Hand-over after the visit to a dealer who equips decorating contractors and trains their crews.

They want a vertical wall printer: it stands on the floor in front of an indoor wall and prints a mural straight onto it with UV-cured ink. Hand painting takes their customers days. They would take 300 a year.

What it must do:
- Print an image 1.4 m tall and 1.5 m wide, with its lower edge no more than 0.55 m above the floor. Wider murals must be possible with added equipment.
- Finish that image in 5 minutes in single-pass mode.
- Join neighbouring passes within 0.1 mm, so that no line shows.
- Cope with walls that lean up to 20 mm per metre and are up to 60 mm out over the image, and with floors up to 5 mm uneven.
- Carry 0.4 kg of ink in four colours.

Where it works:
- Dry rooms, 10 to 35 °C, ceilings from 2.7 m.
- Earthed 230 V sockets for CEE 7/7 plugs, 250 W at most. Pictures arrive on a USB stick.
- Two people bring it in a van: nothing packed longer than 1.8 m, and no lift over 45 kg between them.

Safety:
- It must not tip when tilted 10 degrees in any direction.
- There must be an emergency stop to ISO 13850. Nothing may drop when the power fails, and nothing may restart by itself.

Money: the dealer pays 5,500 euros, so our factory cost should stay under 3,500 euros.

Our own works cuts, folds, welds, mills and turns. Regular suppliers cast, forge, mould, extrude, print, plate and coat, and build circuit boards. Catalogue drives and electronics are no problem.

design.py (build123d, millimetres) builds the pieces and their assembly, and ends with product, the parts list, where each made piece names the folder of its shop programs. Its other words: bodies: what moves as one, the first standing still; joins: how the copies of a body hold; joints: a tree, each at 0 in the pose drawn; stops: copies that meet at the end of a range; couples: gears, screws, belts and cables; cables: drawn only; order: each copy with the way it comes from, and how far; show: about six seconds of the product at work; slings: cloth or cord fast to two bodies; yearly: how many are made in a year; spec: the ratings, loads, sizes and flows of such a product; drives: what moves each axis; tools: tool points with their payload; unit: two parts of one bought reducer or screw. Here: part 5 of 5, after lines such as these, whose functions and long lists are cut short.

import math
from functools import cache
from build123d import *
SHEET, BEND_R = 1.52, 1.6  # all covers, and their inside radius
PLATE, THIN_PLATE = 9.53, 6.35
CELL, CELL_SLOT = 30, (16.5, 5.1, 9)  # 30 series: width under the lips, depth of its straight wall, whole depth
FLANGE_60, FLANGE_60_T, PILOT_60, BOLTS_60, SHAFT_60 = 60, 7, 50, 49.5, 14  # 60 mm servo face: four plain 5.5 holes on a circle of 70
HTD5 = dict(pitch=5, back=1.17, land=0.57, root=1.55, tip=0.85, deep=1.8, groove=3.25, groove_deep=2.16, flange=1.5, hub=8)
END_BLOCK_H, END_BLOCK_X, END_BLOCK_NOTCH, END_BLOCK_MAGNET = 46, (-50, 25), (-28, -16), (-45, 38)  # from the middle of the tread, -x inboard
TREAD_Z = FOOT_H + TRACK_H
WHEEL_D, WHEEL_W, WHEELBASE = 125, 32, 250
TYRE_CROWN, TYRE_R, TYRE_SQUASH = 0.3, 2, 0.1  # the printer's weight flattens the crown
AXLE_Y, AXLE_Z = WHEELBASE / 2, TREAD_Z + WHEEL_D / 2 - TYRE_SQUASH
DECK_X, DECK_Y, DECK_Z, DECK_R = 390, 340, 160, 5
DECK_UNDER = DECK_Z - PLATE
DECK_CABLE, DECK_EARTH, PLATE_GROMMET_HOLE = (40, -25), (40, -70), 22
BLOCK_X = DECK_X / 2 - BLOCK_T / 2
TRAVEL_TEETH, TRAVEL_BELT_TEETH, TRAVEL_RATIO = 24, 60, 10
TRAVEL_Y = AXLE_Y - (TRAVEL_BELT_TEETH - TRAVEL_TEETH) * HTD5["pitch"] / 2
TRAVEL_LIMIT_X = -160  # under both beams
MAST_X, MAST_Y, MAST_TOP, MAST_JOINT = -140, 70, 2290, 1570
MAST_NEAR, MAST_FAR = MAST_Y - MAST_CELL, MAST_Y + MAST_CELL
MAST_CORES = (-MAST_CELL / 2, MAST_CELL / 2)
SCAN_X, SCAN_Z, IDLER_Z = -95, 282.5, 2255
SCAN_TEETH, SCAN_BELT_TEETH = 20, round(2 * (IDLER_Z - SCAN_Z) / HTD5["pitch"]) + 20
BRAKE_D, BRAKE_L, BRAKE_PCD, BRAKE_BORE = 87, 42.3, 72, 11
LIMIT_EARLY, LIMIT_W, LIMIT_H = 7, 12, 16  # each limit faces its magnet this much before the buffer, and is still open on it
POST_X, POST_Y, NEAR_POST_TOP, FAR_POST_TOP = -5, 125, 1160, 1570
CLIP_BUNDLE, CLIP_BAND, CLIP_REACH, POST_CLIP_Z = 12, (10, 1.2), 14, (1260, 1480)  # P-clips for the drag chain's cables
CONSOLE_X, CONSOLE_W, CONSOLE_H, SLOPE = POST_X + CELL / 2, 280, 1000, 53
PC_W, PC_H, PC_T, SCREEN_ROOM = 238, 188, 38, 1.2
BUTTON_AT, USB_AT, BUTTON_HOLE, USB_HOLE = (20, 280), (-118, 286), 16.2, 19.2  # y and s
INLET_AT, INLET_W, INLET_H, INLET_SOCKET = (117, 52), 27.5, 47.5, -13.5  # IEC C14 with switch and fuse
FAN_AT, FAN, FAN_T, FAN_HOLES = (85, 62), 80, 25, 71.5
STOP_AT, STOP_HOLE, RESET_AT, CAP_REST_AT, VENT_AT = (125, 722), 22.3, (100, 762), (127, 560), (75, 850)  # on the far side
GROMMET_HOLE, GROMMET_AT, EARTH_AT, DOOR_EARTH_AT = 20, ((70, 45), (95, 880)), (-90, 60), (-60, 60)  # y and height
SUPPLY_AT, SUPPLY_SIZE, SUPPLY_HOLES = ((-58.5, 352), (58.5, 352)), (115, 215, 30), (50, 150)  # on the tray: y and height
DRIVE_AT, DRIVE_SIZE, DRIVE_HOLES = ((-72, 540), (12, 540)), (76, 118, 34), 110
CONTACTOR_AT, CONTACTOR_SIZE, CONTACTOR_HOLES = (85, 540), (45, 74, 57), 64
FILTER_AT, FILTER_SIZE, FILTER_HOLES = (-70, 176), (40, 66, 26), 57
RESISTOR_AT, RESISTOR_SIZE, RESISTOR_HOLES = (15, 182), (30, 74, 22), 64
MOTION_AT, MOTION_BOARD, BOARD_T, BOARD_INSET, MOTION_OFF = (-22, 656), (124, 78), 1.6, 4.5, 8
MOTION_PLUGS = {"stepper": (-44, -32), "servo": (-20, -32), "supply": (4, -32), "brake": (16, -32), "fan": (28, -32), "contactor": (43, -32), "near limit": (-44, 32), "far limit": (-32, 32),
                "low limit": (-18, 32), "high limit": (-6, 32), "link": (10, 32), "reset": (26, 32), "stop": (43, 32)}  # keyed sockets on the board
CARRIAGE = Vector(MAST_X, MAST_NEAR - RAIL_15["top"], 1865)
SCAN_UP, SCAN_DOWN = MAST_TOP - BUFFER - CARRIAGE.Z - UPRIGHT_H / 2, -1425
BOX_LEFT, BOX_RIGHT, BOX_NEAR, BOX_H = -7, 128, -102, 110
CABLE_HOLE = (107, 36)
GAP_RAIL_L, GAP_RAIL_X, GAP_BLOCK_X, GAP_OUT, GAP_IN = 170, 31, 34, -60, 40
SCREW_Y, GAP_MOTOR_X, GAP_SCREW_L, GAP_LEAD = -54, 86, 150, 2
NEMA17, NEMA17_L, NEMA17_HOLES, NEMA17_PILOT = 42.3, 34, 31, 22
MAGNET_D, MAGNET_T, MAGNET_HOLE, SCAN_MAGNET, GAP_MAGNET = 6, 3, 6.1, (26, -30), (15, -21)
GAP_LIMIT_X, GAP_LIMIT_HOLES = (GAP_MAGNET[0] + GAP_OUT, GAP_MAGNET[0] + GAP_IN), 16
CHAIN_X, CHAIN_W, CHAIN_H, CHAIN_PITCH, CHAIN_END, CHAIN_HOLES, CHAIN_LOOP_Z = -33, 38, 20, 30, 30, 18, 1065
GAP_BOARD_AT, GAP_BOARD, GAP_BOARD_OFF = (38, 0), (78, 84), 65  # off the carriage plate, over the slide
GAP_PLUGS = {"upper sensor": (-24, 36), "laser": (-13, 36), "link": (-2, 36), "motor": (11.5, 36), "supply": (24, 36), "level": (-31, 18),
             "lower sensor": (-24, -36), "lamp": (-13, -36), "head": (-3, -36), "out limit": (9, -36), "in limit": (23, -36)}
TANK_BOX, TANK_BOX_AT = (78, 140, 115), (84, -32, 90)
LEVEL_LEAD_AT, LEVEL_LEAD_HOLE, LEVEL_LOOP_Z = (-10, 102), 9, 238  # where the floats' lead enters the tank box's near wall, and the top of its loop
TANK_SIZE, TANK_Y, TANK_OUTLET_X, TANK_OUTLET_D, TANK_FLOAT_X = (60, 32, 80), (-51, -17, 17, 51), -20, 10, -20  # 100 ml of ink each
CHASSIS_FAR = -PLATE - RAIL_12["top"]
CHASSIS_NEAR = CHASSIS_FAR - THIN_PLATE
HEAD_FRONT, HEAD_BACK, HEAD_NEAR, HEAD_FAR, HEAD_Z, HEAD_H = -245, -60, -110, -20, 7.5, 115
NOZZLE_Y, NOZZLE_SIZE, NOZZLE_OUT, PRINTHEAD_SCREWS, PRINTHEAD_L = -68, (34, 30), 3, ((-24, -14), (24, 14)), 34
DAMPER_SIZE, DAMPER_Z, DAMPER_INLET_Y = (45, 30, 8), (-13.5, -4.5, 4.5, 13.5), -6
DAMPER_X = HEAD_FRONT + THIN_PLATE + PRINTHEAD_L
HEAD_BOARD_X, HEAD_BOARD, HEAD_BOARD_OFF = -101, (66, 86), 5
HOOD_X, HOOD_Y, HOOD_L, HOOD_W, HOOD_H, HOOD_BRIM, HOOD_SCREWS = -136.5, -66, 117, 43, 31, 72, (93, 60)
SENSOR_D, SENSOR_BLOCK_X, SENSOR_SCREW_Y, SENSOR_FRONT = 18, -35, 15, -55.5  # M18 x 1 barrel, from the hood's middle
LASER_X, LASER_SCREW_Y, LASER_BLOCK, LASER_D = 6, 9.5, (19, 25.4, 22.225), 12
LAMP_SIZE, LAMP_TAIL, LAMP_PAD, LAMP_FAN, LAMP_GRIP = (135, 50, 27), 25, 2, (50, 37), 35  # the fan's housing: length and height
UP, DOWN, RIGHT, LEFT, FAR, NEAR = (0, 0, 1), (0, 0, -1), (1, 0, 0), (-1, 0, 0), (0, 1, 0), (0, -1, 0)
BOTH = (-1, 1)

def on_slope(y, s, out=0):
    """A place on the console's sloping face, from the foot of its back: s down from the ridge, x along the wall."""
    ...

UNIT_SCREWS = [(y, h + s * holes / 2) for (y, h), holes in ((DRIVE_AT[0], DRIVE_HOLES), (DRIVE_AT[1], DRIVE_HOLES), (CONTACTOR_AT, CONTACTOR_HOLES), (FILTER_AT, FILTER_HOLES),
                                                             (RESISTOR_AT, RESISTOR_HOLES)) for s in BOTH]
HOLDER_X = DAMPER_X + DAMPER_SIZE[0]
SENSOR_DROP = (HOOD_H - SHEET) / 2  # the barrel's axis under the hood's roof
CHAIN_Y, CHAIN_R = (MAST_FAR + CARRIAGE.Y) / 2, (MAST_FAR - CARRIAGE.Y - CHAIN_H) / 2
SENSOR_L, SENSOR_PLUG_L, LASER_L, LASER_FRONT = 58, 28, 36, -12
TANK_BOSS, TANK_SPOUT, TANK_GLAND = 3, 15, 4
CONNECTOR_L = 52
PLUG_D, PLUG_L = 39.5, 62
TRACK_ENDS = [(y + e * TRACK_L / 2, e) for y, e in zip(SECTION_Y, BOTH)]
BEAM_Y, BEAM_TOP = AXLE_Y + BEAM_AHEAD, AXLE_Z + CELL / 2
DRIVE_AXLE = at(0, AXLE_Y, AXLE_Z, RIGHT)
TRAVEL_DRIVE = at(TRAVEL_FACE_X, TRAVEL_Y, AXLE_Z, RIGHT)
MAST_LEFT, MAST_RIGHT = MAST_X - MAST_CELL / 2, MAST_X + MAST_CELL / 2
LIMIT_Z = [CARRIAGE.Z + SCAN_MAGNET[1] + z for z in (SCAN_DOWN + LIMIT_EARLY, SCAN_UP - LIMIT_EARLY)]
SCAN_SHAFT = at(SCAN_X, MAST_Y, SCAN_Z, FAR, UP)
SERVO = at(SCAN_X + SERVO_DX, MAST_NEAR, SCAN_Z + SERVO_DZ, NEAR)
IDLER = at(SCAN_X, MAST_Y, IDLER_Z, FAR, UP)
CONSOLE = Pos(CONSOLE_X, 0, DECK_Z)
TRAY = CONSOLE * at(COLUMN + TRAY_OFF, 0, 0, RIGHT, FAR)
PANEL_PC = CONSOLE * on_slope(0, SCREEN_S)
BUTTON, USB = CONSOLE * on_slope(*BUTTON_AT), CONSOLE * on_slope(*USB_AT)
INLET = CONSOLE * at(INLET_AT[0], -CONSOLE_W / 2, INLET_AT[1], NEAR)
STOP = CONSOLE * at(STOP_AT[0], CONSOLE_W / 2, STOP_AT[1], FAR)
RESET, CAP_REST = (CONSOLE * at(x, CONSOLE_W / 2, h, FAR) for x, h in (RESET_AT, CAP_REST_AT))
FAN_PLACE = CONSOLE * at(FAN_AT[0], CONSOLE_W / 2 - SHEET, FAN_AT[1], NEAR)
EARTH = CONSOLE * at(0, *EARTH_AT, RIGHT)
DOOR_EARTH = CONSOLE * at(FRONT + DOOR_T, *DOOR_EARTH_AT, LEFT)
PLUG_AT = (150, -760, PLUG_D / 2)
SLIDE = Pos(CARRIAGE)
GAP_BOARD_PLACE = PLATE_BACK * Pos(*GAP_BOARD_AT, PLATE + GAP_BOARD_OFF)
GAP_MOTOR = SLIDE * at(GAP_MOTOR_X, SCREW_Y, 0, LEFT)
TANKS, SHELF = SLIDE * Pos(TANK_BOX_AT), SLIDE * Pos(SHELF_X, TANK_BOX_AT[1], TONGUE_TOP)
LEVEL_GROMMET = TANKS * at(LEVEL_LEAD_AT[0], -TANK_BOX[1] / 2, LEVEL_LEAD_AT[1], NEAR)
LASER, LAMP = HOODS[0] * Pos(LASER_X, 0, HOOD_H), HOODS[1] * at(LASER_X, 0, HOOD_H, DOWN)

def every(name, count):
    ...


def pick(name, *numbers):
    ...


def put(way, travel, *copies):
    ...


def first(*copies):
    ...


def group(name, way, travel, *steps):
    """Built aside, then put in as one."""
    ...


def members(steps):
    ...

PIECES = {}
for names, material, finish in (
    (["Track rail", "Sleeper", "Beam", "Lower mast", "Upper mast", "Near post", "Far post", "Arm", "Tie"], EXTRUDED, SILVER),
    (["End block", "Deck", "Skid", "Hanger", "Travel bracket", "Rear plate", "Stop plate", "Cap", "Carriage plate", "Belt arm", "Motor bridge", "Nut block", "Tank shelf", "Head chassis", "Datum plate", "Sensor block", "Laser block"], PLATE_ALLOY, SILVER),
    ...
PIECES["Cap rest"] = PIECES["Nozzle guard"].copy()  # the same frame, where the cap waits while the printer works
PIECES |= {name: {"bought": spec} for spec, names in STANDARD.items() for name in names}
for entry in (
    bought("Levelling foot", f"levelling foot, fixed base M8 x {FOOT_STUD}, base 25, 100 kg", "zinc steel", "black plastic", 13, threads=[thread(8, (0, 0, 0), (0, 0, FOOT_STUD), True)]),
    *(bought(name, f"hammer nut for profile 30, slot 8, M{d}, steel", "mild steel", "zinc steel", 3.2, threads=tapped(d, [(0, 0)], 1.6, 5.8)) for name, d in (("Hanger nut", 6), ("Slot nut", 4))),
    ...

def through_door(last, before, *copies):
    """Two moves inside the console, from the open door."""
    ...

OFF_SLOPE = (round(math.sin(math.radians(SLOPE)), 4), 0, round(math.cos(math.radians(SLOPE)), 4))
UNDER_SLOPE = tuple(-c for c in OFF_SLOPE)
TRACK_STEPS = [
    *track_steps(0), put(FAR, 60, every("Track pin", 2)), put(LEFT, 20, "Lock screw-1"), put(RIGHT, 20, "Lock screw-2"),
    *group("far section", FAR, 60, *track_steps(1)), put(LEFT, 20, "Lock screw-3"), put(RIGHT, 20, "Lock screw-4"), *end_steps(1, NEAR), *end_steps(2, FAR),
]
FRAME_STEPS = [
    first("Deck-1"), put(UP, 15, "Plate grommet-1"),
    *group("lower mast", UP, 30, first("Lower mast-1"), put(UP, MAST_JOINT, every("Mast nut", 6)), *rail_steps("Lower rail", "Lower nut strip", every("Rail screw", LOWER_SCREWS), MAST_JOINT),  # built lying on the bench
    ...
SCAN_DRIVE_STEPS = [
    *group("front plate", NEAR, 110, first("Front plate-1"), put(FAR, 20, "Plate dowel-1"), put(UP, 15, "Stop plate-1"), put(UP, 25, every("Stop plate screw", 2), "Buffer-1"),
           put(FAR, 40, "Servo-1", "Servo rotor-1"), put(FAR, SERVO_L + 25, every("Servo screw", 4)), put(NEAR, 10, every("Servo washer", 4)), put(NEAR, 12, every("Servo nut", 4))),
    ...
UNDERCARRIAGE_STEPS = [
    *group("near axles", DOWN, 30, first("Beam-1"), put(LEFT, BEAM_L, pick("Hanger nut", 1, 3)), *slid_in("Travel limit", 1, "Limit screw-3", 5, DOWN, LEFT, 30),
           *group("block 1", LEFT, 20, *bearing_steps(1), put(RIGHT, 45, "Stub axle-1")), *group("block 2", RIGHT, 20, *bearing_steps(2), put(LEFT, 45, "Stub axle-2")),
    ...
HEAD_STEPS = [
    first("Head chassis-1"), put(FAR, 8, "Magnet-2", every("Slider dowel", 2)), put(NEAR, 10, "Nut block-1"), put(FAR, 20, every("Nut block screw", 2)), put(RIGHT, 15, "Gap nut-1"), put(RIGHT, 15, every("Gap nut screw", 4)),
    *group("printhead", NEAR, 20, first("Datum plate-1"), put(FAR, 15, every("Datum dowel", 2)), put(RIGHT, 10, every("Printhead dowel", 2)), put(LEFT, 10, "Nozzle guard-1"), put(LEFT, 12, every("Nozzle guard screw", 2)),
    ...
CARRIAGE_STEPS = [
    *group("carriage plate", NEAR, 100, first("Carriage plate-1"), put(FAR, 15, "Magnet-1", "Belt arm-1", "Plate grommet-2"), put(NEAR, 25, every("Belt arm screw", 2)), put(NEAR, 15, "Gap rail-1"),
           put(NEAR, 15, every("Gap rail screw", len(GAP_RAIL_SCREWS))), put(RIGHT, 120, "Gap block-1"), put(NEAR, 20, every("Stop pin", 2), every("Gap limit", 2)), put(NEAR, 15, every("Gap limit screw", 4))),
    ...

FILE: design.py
CONSOLE_STEPS = [
    put(UP, 10, every("Arm", 2)),
    {"group": "console", "steps": [
        first("Console back-1"), put(RIGHT, 8, every("Post nut", 4)), put(LEFT, 15, every("Tray standoff", 4), "Earth stud-1"),
        *group("console top", UP, 20, first("Console top-1"), put(UNDER_SLOPE, 8, every("Bezel nut", 4))),
        *group("near side", NEAR, 30, first("Near side-1"), put(LEFT, 25, pick("Door standoff", 1, 2))), *group("far side", FAR, 30, first("Far side-1"), put(LEFT, 25, pick("Door standoff", 3, 4)), put(NEAR, 8, every("Cap rest nut", 2))),
        put(LEFT, 10, every("Grommet", 2)), put(RIGHT, 15, "Earth washer-1"), put(RIGHT, 15, "Earth nut-1"),
        put(OFF_SLOPE, 45, "Power button-1", "USB socket-1"), through_door([30 * c for c in UNDER_SLOPE], (0, 0, -110), "Button nut-1"), through_door([30 * c for c in UNDER_SLOPE], (0, 30, -110), "USB nut-1"),
        put(FAR, 30, "Reset button-1"), through_door((0, -30, 0), (0, 0, -120), "Button nut-2"), put(FAR, 10, "Cap rest-1"), put(FAR, 12, every("Cap rest screw", 2)),
        put(FAR, 20, "Stop button-1", "Stop head-1"), through_door((0, -40, 0), (0, 0, -80), "Stop nut-1"), through_door((0, -15, 0), (0, 0, -80), "Stop contacts-1"),
        put(OFF_SLOPE, 45, "Panel PC-1", "Screen-1"), put(OFF_SLOPE, 12, every("Bezel screw", 4))]},
    {"put": ["@console"], "path": [[0, 0, 10], [250, 0, 0]]}, through_door((0, 0, 20), (0, 30, 0), *pick("Console screw", 1, 2)), through_door((0, 0, 20), (0, -30, 0), *pick("Console screw", 3, 4)),
    through_door((0, 0, 20), (0, 10, 0), "Earth washer-3"), through_door((0, 0, 20), (0, 10, 0), "Earth screw-1"),
    put(LEFT, 10, every("Post washer", 4)), put(LEFT, 125, every("Arm screw", 2)), put(LEFT, 45, every("Post screw", 2)),
    put(NEAR, 30, "Fan-1", "Inlet-1", "Rocker-1"), put(FAR, 40, every("Fan screw", 4)), put(NEAR, 12, every("Fan nut", 4)),
    *group("tray", RIGHT, 120, first("Tray-1"), put(LEFT, 12, every("Unit nut", len(UNIT_SCREWS)), every("Motion standoff", 4)),
           put(RIGHT, 15, "Drive supply-1", "Control supply-1", "Stepper driver-1", "Servo driver-1", "Contactor-1", "Mains filter-1", "Braking resistor-1", "Motion board-1"),
           put(LEFT, 10, every("Supply screw", 8)), put(RIGHT, 12, every("Unit screw", len(UNIT_SCREWS)), every("Motion screw", 4))),
    put(RIGHT, 12, every("Tray screw", 4)), *group("door", RIGHT, 25, first("Door-1"), put(RIGHT, 15, "Earth stud-2"), put(LEFT, 15, "Earth washer-2"), put(LEFT, 15, "Earth nut-2")),
    put(RIGHT, 15, every("Door screw", 4)), put(OFF_SLOPE, 15, "USB stick-1"), put(NEAR, 25, "Cord connector-1"),
    *group("nozzle cap", FAR, 20, first("Nozzle cap-1"), put(NEAR, 8, every("Cap magnet", 4), "Cap seal-1"), put(FAR, 10, "Cap port-1")),
]
MACHINE_STEPS = [*FRAME_STEPS, *SCAN_DRIVE_STEPS, *UNDERCARRIAGE_STEPS, *CARRIAGE_STEPS, *CONSOLE_STEPS]


# ---------------------------------------------------------------- what moves as one
def wheel_copies(*numbers):
    return [c for name in ("Wheel bearing inner", "Wheel key", "Wheel hub", "Tyre", "Wheel washer", "Wheel screw") for c in pick(name, *numbers)]


HEAD = [*members(HEAD_STEPS), "Gap block-1", *every("Chassis washer", 4), *every("Chassis screw", 4)]
FIXED_WITH_CARRIAGE = ["Scan belt-1", "Drag chain-1", *pick("Chain screw", 1, 2), "Pulley guard-1", *every("Pulley guard screw", 2)]  # fitted with the carriage, but part of the base
MOVING = {
    "left wheel": ["Stub axle-1", *wheel_copies(1)],
    "right wheel": ["Stub axle-2", *wheel_copies(2)],
    "drive axle": ["Drive axle-1", "Travel key-1", "Axle pulley-1", "Pulley screw-1", *wheel_copies(3, 4)],
    "gearbox output": ["Travel output-1", "Travel key-2", "Gearbox pulley-1", "Pulley screw-2"],
    "travel rotor": ["Travel rotor-1"],
    "scan shaft": ["Scan shaft-1", *every("Scan bearing inner", 2), "Stage key-1", "Scan key-1", "Brake key-1", "Scan pulley-1", "Pulley screw-3", "Big pulley-1", "Stage screw-1", "Brake disc-1"],
    "servo rotor": ["Servo rotor-1", "Servo pulley-1", "Stage screw-2"],
    "idler": ["Idler-1"],
    "carriage": [*every("Scan block", 2), *(c for c in members(CARRIAGE_STEPS) if c not in (*HEAD, "Gap screw-1", *FIXED_WITH_CARRIAGE))],
    "gap screw": ["Gap screw-1"],
    "head": HEAD,
}
# The mains plug lies on the floor and counts with the track
BODIES = {"track": [*members(TRACK_STEPS), "Mains plug-1"], "base": [c for c in members(MACHINE_STEPS) if not any(c in body for body in MOVING.values())], **MOVING}


def joint(name, kind, on, moves, place, axis, **more):
    return {"name": name, "type": kind, "on": on, "moves": moves, "at": list(place), "axis": list(axis), **more}


def spindle(name, on, place, axis):
    return joint(name, "hinge", on, name, place, axis)


TYRE_AHEAD = math.sqrt((END_BLOCK_H + TYRE_SQUASH) * (WHEEL_D - END_BLOCK_H - TYRE_SQUASH))  # of its axle, where it meets an end block
TRAVEL_RANGE = [round(y - e * (TYRE_AHEAD + AXLE_Y), 1) for y, e in TRACK_ENDS]
NOZZLES = CARRIAGE + Vector(HEAD_FRONT - NOZZLE_OUT, NOZZLE_Y, HEAD_Z)


# ---------------------------------------------------------------- cables
def cable(d, finish, *corners):
    """A cable through corner points, rounded at each; a body's name holds for the points after it."""
    body, points = "base", []
    for corner in corners:
        if isinstance(corner, str):
            body = corner
        else:
            points.append((body, Vector(corner)))
    legs = [b - a for (_, a), (_, b) in zip(points, points[1:])]
    through = [(*points[0], legs[0])]
    for (on, corner), before, after in zip(points[1:], legs, legs[1:]):
        back = min(3.5 * d * max(1, math.tan(math.radians(before.get_angle(after)) / 2)), 0.49 * before.length, 0.49 * after.length)
        through += [(on, corner - before.normalized() * back, before), (on, corner + after.normalized() * back, after)]
    through.append((*points[-1], legs[-1]))
    return {"d": d, "finish": finish, "through": [[on, [round(c, 2) for c in point], [round(c, 3) for c in way.normalized()]] for on, point, way in through]}


def spot(place, *point):
    return (place * Pos(*point)).position


def lead(y, h, top, layer):
    """From a terminal on the tray straight out to a layer of the loom."""
    return [spot(TRAY, y, h, top), spot(TRAY, y, h, layer)]


def supply_lead(k, offset, layer):
    return lead(SUPPLY_AT[k][0] + offset, SUPPLY_AT[k][1] - SUPPLY_SIZE[1] / 2 + 8.5, SHEET + 20, layer)


def unit_lead(place, size, holes, offset, end, layer):
    return lead(place[0] + offset, place[1] + end * (holes / 2 - 12), SHEET + size[2], layer)


def driver_lead(k, *where):
    return unit_lead(DRIVE_AT[k], DRIVE_SIZE, DRIVE_HOLES, *where)


def contactor_lead(*where):
    return unit_lead(CONTACTOR_AT, CONTACTOR_SIZE, CONTACTOR_HOLES, *where)


def filter_lead(*where):
    return unit_lead(FILTER_AT, FILTER_SIZE, FILTER_HOLES, *where)


def motion_lead(plug, layer):
    return lead(MOTION_AT[0] + MOTION_PLUGS[plug][0], MOTION_AT[1] + MOTION_PLUGS[plug][1], MOTION_OFF + BOARD_T + 1, layer)


def gap_lead(plug, y, aside=0):
    """From a socket of the gap board straight out to y."""
    socket = spot(GAP_BOARD_PLACE, GAP_PLUGS[plug][0] + aside, GAP_PLUGS[plug][1], BOARD_T + 1)
    return ["carriage", socket, Vector(socket.X, CARRIAGE.Y + y, socket.Z)]


def between(d, finish, start, end):
    return cable(d, finish, *start, *end[::-1])


def to_mast(layer, dy, dz, x):
    """Down the console and out through the lower grommet, as far as x."""
    y, z = GROMMET_AT[0][0] + dy, DECK_Z + GROMMET_AT[0][1] + dz
    return [(TRAY.position.X + layer, y, z + 150), (TRAY.position.X + layer, y, z), (x, y, z)]


def to_chain(dy, dz, dx):
    """Behind the screen, out through the upper grommet, up the far post through its clips, and down the drag chain into its loop."""
    y, z, top = GROMMET_AT[1][0] + dy, DECK_Z + GROMMET_AT[1][1] + dz, FAR_POST_TOP + 40 - dx
    clip = (POST_X + CLIP_REACH + dz, POST_Y - CELL / 2 - CLIP_BAND[1] - CLIP_BUNDLE / 2 + dy)
    return [spot(CONSOLE * on_slope(y, 265, -62), 0, 0, 0), (CONSOLE_X + 32, y, z), (POST_X - 3 + dz, y, z), (POST_X - 3 + dz, y, NEAR_POST_TOP + 15), (*clip, POST_CLIP_Z[0] - 35), (*clip, top),
            (CHAIN_X + dx, MAST_FAR - CHAIN_H / 2, top),
            *((CHAIN_X + dx, CHAIN_Y + CHAIN_R / math.cos(math.pi / 8) * math.cos(a), CHAIN_LOOP_Z - CHAIN_R / math.cos(math.pi / 8) * math.sin(a)) for a in (math.pi * k / 8 for k in (1, 3, 5, 7)))]


def from_chain(dx, dz, y):
    """Out of the chain's moving end and through the carriage plate, as far as y."""
    x, z = CABLE_HOLE[0] + dx, CABLE_HOLE[1] + dz
    return ["carriage", *(spot(SLIDE, *p) for p in ((x, CHAIN_H / 2, z), (x, y, z)))]


def pc_lead(x, y, far=30):
    return [spot(PANEL_PC, x, y, -PC_T), spot(PANEL_PC, x, y, -PC_T - far)]


def on_slide(*points):
    return [spot(SLIDE, *p) for p in points]


def slack(plug, y, back, crossing, aside=0):
    """From a socket over the board's edge into a loop that pays out the head's stroke: away from the head at y, toward it at back.
    It rolls on the cover's floor or under its roof, where the board's standoffs keep it from the lead screw."""
    x, z, turn = GAP_BOARD_AT[0] + GAP_PLUGS[plug][0] + aside, math.copysign(SLACK_Z, GAP_PLUGS[plug][1]), SLACK_X + (back - y) / 2
    return [*gap_lead(plug, y, aside), *on_slide((x + 16, y, z), (turn, y, z), (turn, back, z), (crossing, back, z))]


def into_head_board(y, dz):
    """Up inside the head cover, and into the head board's socket."""
    x, face, z = HEAD_SOCKET
    return ["head", *on_slide((x, y, LOOP_Z), (x, y, z + dz), (x, face, z + dz))]


def hanging(y, dz):
    """Over the gap motor, then in a loop that hangs between carriage and head and is still 25 wide with the head drawn in."""
    return [*on_slide((GAP_MOTOR_X + 10, y + 42, 46), (30, y, 46), (BOX_LEFT - 3, y, 46), (BOX_LEFT - 3, y, LOOP_Z)), *into_head_board(y, dz)]


def to_travel_limit(plug, layer, e):
    """Down the console, through the deck's grommet, and under the axle to the sensor."""
    y, high, under, low = DECK_CABLE[1] + 5.5 * e, DECK_Z + 96, DECK_UNDER - 18, AXLE_Z - CELL / 2 - LIMIT_W / 2
    return [*motion_lead(plug, layer), (TRAY.position.X + layer, y, high), (DECK_CABLE[0], y, high), (DECK_CABLE[0], y, under), (-30, y, under),
            (TRAVEL_LIMIT_X, e * (AXLE_Y - 25), under), (TRAVEL_LIMIT_X, e * (AXLE_Y - 25), low), (TRAVEL_LIMIT_X, e * (BEAM_Y - 8), low)]


CORD, GREY, BROWN, NEUTRAL, GREEN, ROSE = "black rubber", "grey plastic", "brown plastic", "blue plastic", "green plastic", "red plastic"
CORES = ((-1, ROSE), (1, CORD))  # a pair of single wires
CORD_X, CORD_Z = CONSOLE_X + INLET_AT[0], DECK_Z + INLET_AT[1] + INLET_SOCKET
BIGHT_LEFT, BIGHT_RIGHT, BIGHT_NEAR, BIGHT_FAR = -160, -50, -900, -500  # the mains cord's slack lies between the rails and pays out the whole travel
CORD_BIGHT = [(PLUG_AT[0], BIGHT_FAR), (BIGHT_LEFT, BIGHT_FAR), (BIGHT_LEFT, BIGHT_NEAR), (BIGHT_RIGHT, BIGHT_NEAR), *((x, PLUG_AT[1] + 190) for x in (BIGHT_RIGHT, PLUG_AT[0]))]
LIMIT_Y, HOOD_TOP = MAST_Y + MAST_CORES[0], HEAD_Z + HEAD_H / 2
SENSOR_END, LAMP_Z = HOOD_X + SENSOR_FRONT + SENSOR_L + SENSOR_PLUG_L, HEAD_Z - HEAD_H / 2 - HOOD_H - LAMP_PAD - LAMP_SIZE[2] / 2
HEAD_SOCKET = (HEAD_BOARD_X + 25, CHASSIS_NEAR - HEAD_BOARD_OFF - BOARD_T - 11, HEAD_Z + 23)
RIBBON_X, RIBBON_Y = HEAD_BOARD_X - 27, CHASSIS_NEAR - HEAD_BOARD_OFF - BOARD_T - 5
SPOUT_X, SPOUT_Z, CROSSING = TANK_BOX_AT[0] + TANK_OUTLET_X, TANK_BOX_AT[2] + SHEET - TANK_SPOUT, BOX_LEFT - 7.5
SLACK_X, SLACK_Z, LOOP_Z, INK_LOOP_X = 48, 50.5, -28, HEAD_BACK - 30
FLOATS = [spot(TANKS, TANK_FLOAT_X, y, SHEET + TANK_BOSS + TANK_SIZE[2] + TANK_GLAND) for y in TANK_Y]
LEVEL_LEAD_X, LEVEL_LEAD_Y = TANK_BOX_AT[0] - TANK_BOX[0] / 2 - 3, BOX_NEAR - 1

# Mains, 230 V, 250 W in use: cord, inlet with switch and slow 3.15 A fuse, filter, then both supplies.
# Earth: inlet to the console's stud, and from there to both supplies, the door and the deck; mast and posts through their toothed washers. Ring terminals, plugs and cable ties are not drawn
# 24 V 8.8 A from the control supply: panel PC 0.9 A, motion board 0.1 A, and through the board the fan 0.1 A, two scan limits and two travel limits.
# 24 V SAFE, behind the stop button's first NC contact and the reset button, which the contactor's auxiliary contact then bridges: contactor coil 0.1 A, brake relay 10 mA, brake 0.83 A.
# The stop button drops contactor and brake, and its second NC contact breaks the servo driver's enable; nothing starts again until reset is pressed. The PC stays on.
# The brake is free only while the servo driver's brake output holds the relay and the controller its MOSFET: a drive alarm or the loss of 48 V closes it without the controller.
# 24 V 4 A behind the contactor's third pole, by the drag chain to the gap board: gap motor 1.3 A a phase by its A4988, lamp 1.7 A by a MOSFET, head board 2 A peak, two distance sensors, two gap limits, the four tanks' floats in series, laser at 5 V.
# 48 V 7.3 A, 14.6 A peak, from the drive supply through two poles of the contactor: servo driver (scan servo 6 A, held to its rated 0.64 N m by the driver's torque limit, since peak force at full speed would take 450 W, power and encoder cable; the braking resistor takes up to 300 W back),
# stepper driver (travel motor 4 A a phase, 50 W, power and encoder cable). Step, direction and enable come from the motion board; the scan limits also go to the servo driver's overtravel inputs.
# Data: PC to motion board and to head board by USB, motion board to gap board by their UARTs, the servo driver's encoder output to the head board to time the drops, head board to printhead by two ribbons.
CABLES = [
    cable(7, CORD, (CORD_X, -CONSOLE_W / 2 - CONNECTOR_L, CORD_Z), (CORD_X, -225, CORD_Z), (CORD_X + 6, -330, 60), (CORD_X + 12, -400, 4), "track", *((x, y, 4) for x, y in CORD_BIGHT),
          (PLUG_AT[0], PLUG_AT[1] + 120, PLUG_AT[2]), (PLUG_AT[0], PLUG_AT[1] + PLUG_L, PLUG_AT[2])),
    *(cable(2.5, colour, spot(INLET, 4 * s, 14, -24), spot(INLET, 4 * s, 14, -50 + 4 * s), (TRAY.position.X + 50, FILTER_AT[0] + 8 * s, DECK_Z + 110), *filter_lead(8 * s, -1, 50)[::-1]) for s, colour in zip(BOTH, (BROWN, NEUTRAL))),
    cable(2.5, GREEN, spot(INLET, 0, INLET_SOCKET, -24), spot(INLET, 0, INLET_SOCKET, -50), spot(EARTH, -20, 0, 30), spot(EARTH, -20, 0, SHEET + 2), spot(EARTH, -4, 0, SHEET + 2)),
    *(cable(2.5, GREEN, spot(EARTH, 4, 4 * k - 2, SHEET + 2), spot(EARTH, 22, 6 * k - 3, SHEET + 2), spot(EARTH, 22, 6 * k - 3, 130 + 4 * k), *supply_lead(k, -19, 42 + 4 * k)[::-1]) for k in (0, 1)),
    cable(2.5, GREEN, spot(EARTH, -2, -4, SHEET + 2), spot(EARTH, -2, -20, SHEET + 2), spot(EARTH, -57.5, -20, SHEET + 2), (DECK_EARTH[0] - 4, DECK_EARTH[1], DECK_Z + 2.5)),
    cable(2.5, GREEN, spot(EARTH, 2, -4, SHEET + 2), spot(EARTH, 2, -30, SHEET + 2), spot(EARTH, 2, -30, 70), spot(EARTH, -45, -120, 110), spot(DOOR_EARTH, 0, 90, 50), spot(DOOR_EARTH, 0, 30, SHEET + 2),
          spot(DOOR_EARTH, 0, 4, SHEET + 2)),  # long enough to stand the door aside
    between(4, GREY, unit_lead(RESISTOR_AT, RESISTOR_SIZE, RESISTOR_HOLES, 0, 1, 58), driver_lead(1, -9, -1, 58)),
    between(6, GREY, filter_lead(8, 1, 72), supply_lead(1, -33, 72)), between(6, GREY, filter_lead(-8, 1, 84), supply_lead(0, -33, 84)),
    between(5, ROSE, supply_lead(0, 20, 90), contactor_lead(-12, -1, 90)), between(5, ROSE, contactor_lead(-16, 1, 92), driver_lead(0, -24, 1, 92)), between(5, ROSE, contactor_lead(-8, 1, 86), driver_lead(1, 0, 1, 86)),
    between(4, ROSE, supply_lead(1, 0, 66), motion_lead("supply", 76)), between(4, ROSE, supply_lead(1, 34, 76), contactor_lead(14, -1, 76)),
    cable(4, ROSE, *supply_lead(1, 17, 66), spot(TRAY, 55, 720, 66), *pc_lead(50, -80, 35)[::-1]),
    between(3.5, GREY, motion_lead("stepper", 58), driver_lead(0, 10, 1, 58)), between(5, GREY, motion_lead("servo", 58), driver_lead(1, -20, 1, 58)), between(4, GREY, motion_lead("contactor", 80), contactor_lead(2, 1, 80)),
    cable(4, GREY, *motion_lead("stop", 37), spot(STOP, 0, 0, -75), spot(STOP, 0, 0, -47)), cable(3.5, GREY, *motion_lead("reset", 31), spot(TRAY, 30, RESET_AT[1] - 20, 31), spot(RESET, 0, 0, -50), spot(RESET, 0, 0, -26)),
    cable(3.5, GREY, *motion_lead("fan", 46), spot(TRAY, 56, 590, 46), spot(TRAY, 56, 150, 46), spot(FAN_PLACE, 20, FAN / 2 + 30, FAN_T / 2), spot(FAN_PLACE, 20, FAN / 2, FAN_T / 2)),
    cable(3.5, GREY, *pc_lead(-70, -80, 35), spot(TRAY, -100, 720, 40), spot(TRAY, -110, MOTION_AT[1], 16), spot(TRAY, MOTION_AT[0] - MOTION_BOARD[0] / 2, MOTION_AT[1], 16)),
    *(cable(3.5, GREY, *pc_lead(y, -88, 22), spot(place, 0, 0, -PC_T - 22), spot(place, 0, 0, -deep)) for place, y, deep in ((BUTTON, BUTTON_AT[0], 26), (USB, -100, 24))),
    *(cable(d, CORD, *driver_lead(0, offset, -1, layer), (TRAY.position.X + layer, DECK_CABLE[1], DECK_Z + 70 + 2 * d), (DECK_CABLE[0] + dx, DECK_CABLE[1], DECK_Z + 70 + 2 * d), (DECK_CABLE[0] + dx, DECK_CABLE[1], AXLE_Z),
            *([(0, DECK_CABLE[1], AXLE_Z)] if dx < 0 else []), (DECK_CABLE[0] + dx if dx > 0 else 0, TRAVEL_Y - 27.5, AXLE_Z)) for d, offset, layer, dx in ((5, 6, 78, 4), (4, 24, 66, -4))),
    *(cable(d, CORD, *driver_lead(1, offset, -1, layer), *to_mast(layer, dy, dz, CONSOLE_X - 14), spot(SERVO, FLANGE_60 / 2 + 25, 0, z), spot(SERVO, FLANGE_60 / 2 + 7, 0, z))
      for d, offset, layer, dy, dz, z in ((5, 6, 72, -4, -1.5, -28), (4, 24, 66, 1.5, -4.2, -68))),
    cable(3, CORD, *motion_lead("brake", 52), *to_mast(52, 4.8, 0, -30), (-36, MAST_FAR, SCAN_Z - 35), (-36, MAST_FAR + PLATE + 30, SCAN_Z), (SCAN_X + BRAKE_D / 2, MAST_FAR + PLATE + 30, SCAN_Z)),
    cable(3, CORD, *motion_lead("low limit", 56), *to_mast(56, -1.8, 4.3, -28), (-28, LIMIT_Y, SCAN_Z - 32), (MAST_RIGHT + 4, LIMIT_Y, SCAN_Z - 32), (MAST_RIGHT + 4, LIMIT_Y, LIMIT_Z[0] - LIMIT_H / 2)),
    cable(3, CORD, *motion_lead("high limit", 61), *to_mast(61, 2.5, 4, -34), (-34, LIMIT_Y, SCAN_Z - 40), (MAST_RIGHT - 10.3, LIMIT_Y, SCAN_Z - 40), (MAST_RIGHT - 10.3, LIMIT_Y, LIMIT_Z[1] - 70),
          (MAST_RIGHT + 4, LIMIT_Y, LIMIT_Z[1] - 35), (MAST_RIGHT + 4, LIMIT_Y, LIMIT_Z[1] - LIMIT_H / 2)),
    cable(3, CORD, *to_travel_limit("near limit", 48, -1)), cable(3, CORD, *to_travel_limit("far limit", 52, 1)),
    cable(6, CORD, *contactor_lead(14, 1, 82), spot(TRAY, 70, 660, 72), *to_chain(-2.8, 0, 0), *from_chain(0, 3, -95), *gap_lead("supply", -95)[:0:-1]),
    cable(3.5, CORD, *motion_lead("link", 44), *to_chain(1.8, -3.6, 5), *from_chain(5, -3, -97), *on_slide((56, -97, 24)), *gap_lead("link", -97)[:0:-1]),
    cable(4, CORD, *pc_lead(95, -60, 22), *to_chain(3.8, 0, -5)[1:], *from_chain(-4.5, -2, -24), *hanging(-78, 6)),
    cable(3.5, CORD, *driver_lead(1, 20, 1, 52), spot(TRAY, 36, 700, 52), *to_chain(1.8, 3.6, -10), *from_chain(0, -4.5, -21), *hanging(-73, 0)),
    cable(3.5, GREY, *gap_lead("motor", -89), *on_slide((66, -89, 46), (GAP_MOTOR_X + NEMA17_L - 4, -89, 46), (GAP_MOTOR_X + NEMA17_L - 4, SCREW_Y, 46), (GAP_MOTOR_X + NEMA17_L - 4, SCREW_Y, NEMA17 / 2 + 5))),
    *(cable(1.3, colour, *gap_lead(plug, -87, s), *on_slide(*((GAP_BOARD_AT[0] + GAP_PLUGS[plug][0] + s, y, -45.5) for y in (-87, -PLATE - 3 + s)),
                                                            *([(x + s, -PLATE - 3 + s, -45.5)] if x < 0 else []), (x + s, -PLATE - 3 + s, GAP_MAGNET[1] - 6)))
      for plug, x in zip(("out limit", "in limit"), GAP_LIMIT_X) for s, colour in CORES),
    cable(3.5, CORD, *slack("head", -90, -62, 5), *on_slide((CROSSING, -62, -42)), "head", *on_slide((HEAD_SOCKET[0], -62, -42)), *into_head_board(-62, -6)[2:]),
    *(cable(3.5, CORD, *slack(plug, -97, -48, CROSSING), *on_slide((CROSSING, HOOD_Y, z)), "head", *on_slide((HEAD_BACK - 10, HOOD_Y, z), (SENSOR_END, HOOD_Y, z)))
      for plug, z in (("upper sensor", HOOD_TOP + SENSOR_DROP), ("lower sensor", HOOD_TOP - HEAD_H - SENSOR_DROP))),

    *(cable(1.3, colour, *slack("laser", -92 + s, -70 - s, BOX_LEFT - 3.5, s), *on_slide((BOX_LEFT - 3.5, -70 - s, HOOD_TOP + HOOD_H + LASER_BLOCK[2] / 2)),
            "head", spot(LASER, 60, s, LASER_BLOCK[2] / 2), spot(LASER, LASER_FRONT + LASER_L, s, LASER_BLOCK[2] / 2)) for s, colour in CORES),
    cable(3.5, CORD, *slack("lamp", -93.5, -55, CROSSING - 1), *on_slide((CROSSING - 1, -85, LAMP_Z)), "head", *on_slide((HEAD_BACK - 20, -85, LAMP_Z), (HOOD_X + LASER_X + LAMP_TAIL, -85, LAMP_Z))),
    cable(3, CORD, *gap_lead("level", -91), *on_slide((BOX_LEFT - 3.5, -91, 24), (BOX_LEFT - 3.5, LEVEL_LEAD_Y, 42), (BOX_LEFT - 3.5, LEVEL_LEAD_Y, 60), (LEVEL_LEAD_X, LEVEL_LEAD_Y, 60), (LEVEL_LEAD_X, LEVEL_LEAD_Y, LEVEL_LOOP_Z)),
          spot(LEVEL_GROMMET, -4, LEVEL_LOOP_Z - TANK_BOX_AT[2] - LEVEL_LEAD_AT[1], 8), spot(LEVEL_GROMMET, 0, 0, 12), spot(LEVEL_GROMMET, 0, 0, -8), FLOATS[0] + (0, -1.5, 14), FLOATS[0] + (0, -1.5, 0)),
    *(cable(2, CORD, "carriage", a + (0, 1.5, 0), a + (0, 1.5, 14), b + (0, -1.5, 14), b + (0, -1.5, 0)) for a, b in zip(FLOATS, FLOATS[1:])),
    *(cable(1, "white plastic", "head", *on_slide((RIBBON_X, RIBBON_Y, HEAD_Z + 12 * s), (RIBBON_X, RIBBON_Y - 7, HEAD_Z + 12 * s), (RIBBON_X, RIBBON_Y - 7, HEAD_Z + 32 * s), (DAMPER_X - 12, CHASSIS_NEAR - 12, HEAD_Z + 32 * s),
                                                  (DAMPER_X - 12, CHASSIS_NEAR - 12, HEAD_Z + 8 * s), (DAMPER_X - 12, NOZZLE_Y + 18, HEAD_Z + 8 * s))) for s in BOTH),  # ribbons
    *(cable(3, "black plastic", "carriage", *on_slide((SPOUT_X, TANK_BOX_AT[1] + y, SPOUT_Z), (SPOUT_X, TANK_BOX_AT[1] + y, 61), (28, -96 + 20 * k, 61), (CROSSING, -98 + 5 * k, 61), (CROSSING, -98 + 5 * k, LOOP_Z)),
            "head", *on_slide((INK_LOOP_X, -98 + 5 * k, LOOP_Z), (INK_LOOP_X, -98 + 5 * k, HEAD_Z + z), (HOLDER_X + 35, NOZZLE_Y + DAMPER_INLET_Y, HEAD_Z + z), (HOLDER_X + 8, NOZZLE_Y + DAMPER_INLET_Y, HEAD_Z + z)))
      for k, (y, z) in enumerate(zip(TANK_Y, DAMPER_Z))),  # ink tubes
]

product = {
    "name": "Vertical UV wall printer",
    "yearly": 300,
    "pieces": PIECES,
    "bodies": BODIES,
    "joins": [
        *([f"Tyre-{n}", f"Wheel hub-{n}", "overmould"] for n in (1, 2, 3, 4)),
        *([copy, on, "press"] for copies, on in (
            (every("Post nut", 4) + every("Tray standoff", 4) + ["Earth stud-1"], "Console back-1"), (every("Bezel nut", 4), "Console top-1"),
            (pick("Door standoff", 1, 2), "Near side-1"), (pick("Door standoff", 3, 4), "Far side-1"), (every("Unit nut", len(UNIT_SCREWS)) + every("Motion standoff", 4), "Tray-1"),
            (["Earth stud-2"], "Door-1"), (every("Travel guard nut", 2), "Travel guard-1"),
            (every("Cap rest nut", 2), "Far side-1"), (every("Hood nut", 8), "Head cover-1"), (pick("Roof nut", 1, 2), "Sensor hood-1"), (pick("Roof nut", 3, 4), "Sensor hood-2"),
            (every("Stop pin", 2), "Carriage plate-1"), (every("Scan bearing inner", 2), "Scan shaft-1"),
            (every("Mast dowel", 2), "Lower mast-1"), (["Plate dowel-1"], "Front plate-1"), (["Plate dowel-2"], "Rear plate-1"),
            (every("Slider dowel", 2), "Head chassis-1"), (every("Datum dowel", 2) + every("Printhead dowel", 2), "Datum plate-1"),
            (every("Damper", 4), "Printhead-1"), (["USB stick-1"], "USB socket-1"), (["Cord connector-1"], "Inlet-1"),  # plugged in by hand, on O-rings or spring contacts
            (["End cap-1"], "Near post-1"), (["End cap-2"], "Far post-1"), (["End cap-3"], "Tie-1"), (["End cap-4"], "Tie-2")) for copy in copies),
        *([side, skin, "weld"] for side in ("Near side-1", "Far side-1") for skin in ("Console back-1", "Console top-1")), ["Console back-1", "Console top-1", "weld"], ["Tank box back-1", "Tank box-1", "weld"],
        ["Screen-1", "Panel PC-1", "glue"], ["Magnet-1", "Carriage plate-1", "glue"], ["Magnet-2", "Head chassis-1", "glue"], ["Inlet-1", "Near side-1", "snap"],
        ["Track magnet-1", "End block-1", "glue"], ["Track magnet-2", "End block-3", "glue"],
        *([copy, "Nozzle cap-1", "glue"] for copy in (*every("Cap magnet", 4), "Cap seal-1")), *([copy, "Cap rest-1", "magnet"] for copy in every("Cap magnet", 4)),
    ],
    "joints": [
        joint("travel", "slide", "track", "base", (0, 0, TREAD_Z), FAR, range=TRAVEL_RANGE, lifts_off=True),
        joint("scan", "slide", "base", "carriage", CARRIAGE, UP, range=[SCAN_DOWN, SCAN_UP]),
        joint("gap", "slide", "carriage", "head", CARRIAGE + Vector(GAP_BLOCK_X, CHASSIS_FAR, 0), RIGHT, range=[GAP_OUT, GAP_IN]),
        spindle("left wheel", "base", (-BLOCK_X, -AXLE_Y, AXLE_Z), RIGHT), spindle("right wheel", "base", (BLOCK_X, -AXLE_Y, AXLE_Z), RIGHT), spindle("drive axle", "base", DRIVE_AXLE.position, RIGHT),
        spindle("gearbox output", "base", TRAVEL_DRIVE.position, RIGHT), spindle("travel rotor", "base", TRAVEL_DRIVE.position, RIGHT),
        spindle("scan shaft", "base", SCAN_SHAFT.position, FAR), spindle("servo rotor", "base", SERVO.position, FAR), spindle("idler", "base", IDLER.position, FAR),
        spindle("gap screw", "carriage", GAP_MOTOR.position, RIGHT),
    ],
    "stops": [
        {"joint": name, "at": value, "between": pair} for name, value, pair in (
            ("travel", TRAVEL_RANGE[0], ["Tyre-1", "End block-1"]), ("travel", TRAVEL_RANGE[1], ["Tyre-3", "End block-3"]),
            ("scan", SCAN_DOWN, ["Carriage plate-1", "Buffer-1"]), ("scan", SCAN_UP, ["Carriage plate-1", "Buffer-2"]),
            ("gap", GAP_OUT, ["Gap block-1", "Stop pin-1"]), ("gap", GAP_IN, ["Gap block-1", "Stop pin-2"]))],
    "couples": [
        *({"follows": name, "drive": "travel", "between": [f"Tyre-{n}", f"Track rail-{n}"], "friction": True} for n, name in enumerate(("left wheel", "right wheel", "drive axle"), 1)),
        {"follows": "gearbox output", "drive": "drive axle", "between": ["Gearbox pulley-1", "Axle pulley-1"], "belt": "Travel belt-1"},
        {"follows": "travel rotor", "drive": "gearbox output", "ratio": TRAVEL_RATIO, "between": ["Travel rotor-1", "Travel output-1"], "unit": True},
        # The scan belt is drawn closed; it is a cut length with both ends in the clamp, which it carries along
        {"follows": "scan shaft", "drive": "scan", "ratio": -360 / (SCAN_TEETH * HTD5["pitch"]), "between": ["Scan pulley-1", "Belt clamp-1"], "belt": "Scan belt-1"},
        {"follows": "idler", "drive": "scan shaft", "between": ["Idler-1", "Scan pulley-1"], "belt": "Scan belt-1"},
        {"follows": "servo rotor", "drive": "scan shaft", "between": ["Servo pulley-1", "Big pulley-1"], "belt": "Stage belt-1"},
        {"follows": "gap screw", "drive": "gap", "ratio": -360 / GAP_LEAD, "between": ["Gap screw-1", "Gap nut-1"], "unit": True},
    ],
    "slings": [["Drag chain-1", "base", "carriage"]],  # a chain of hinged links that rolls in its loop and never pulls taut
    "drives": [
        {"joint": "travel", "by": ["Travel motor-1", "Travel rotor-1"], "rated": 75, "peak": 160, "speed": 100},
        {"joint": "scan", "by": ["Servo-1", "Servo rotor-1"], "rated": 115, "peak": 340, "speed": 800, "brake": True},
        {"joint": "gap", "by": ["Gap motor-1", "Gap screw-1"], "rated": 100, "peak": 130, "speed": 20},
    ],
    "tools": [{"on": "Printhead-1", "at": list(NOZZLES), "payload_kg": 0.4}],  # the ink, which rides in the carriage's tanks
    "cables": CABLES,
    "order": [*TRACK_STEPS, *group("printer", UP, 60, *MACHINE_STEPS), put(UP, 50, "Mains plug-1")],
    "show": [
        {"move": {"gap": -25}, "seconds": 0.6}, {"light": True, "move": {"scan": -1300}, "seconds": 1.7}, {"move": {"travel": -120}, "seconds": 0.5},
        {"move": {"scan": 250}, "seconds": 1.9}, {"move": {"travel": -240, "gap": -35}, "seconds": 0.5}, {"move": {"scan": -900}, "seconds": 1.5}, {"light": False, "move": {"gap": 30}, "seconds": 0.6},
    ],
    "spec": {"grams": 39200 + 18800, "volts": 230, "watts": 250},  # the printer and its track
}
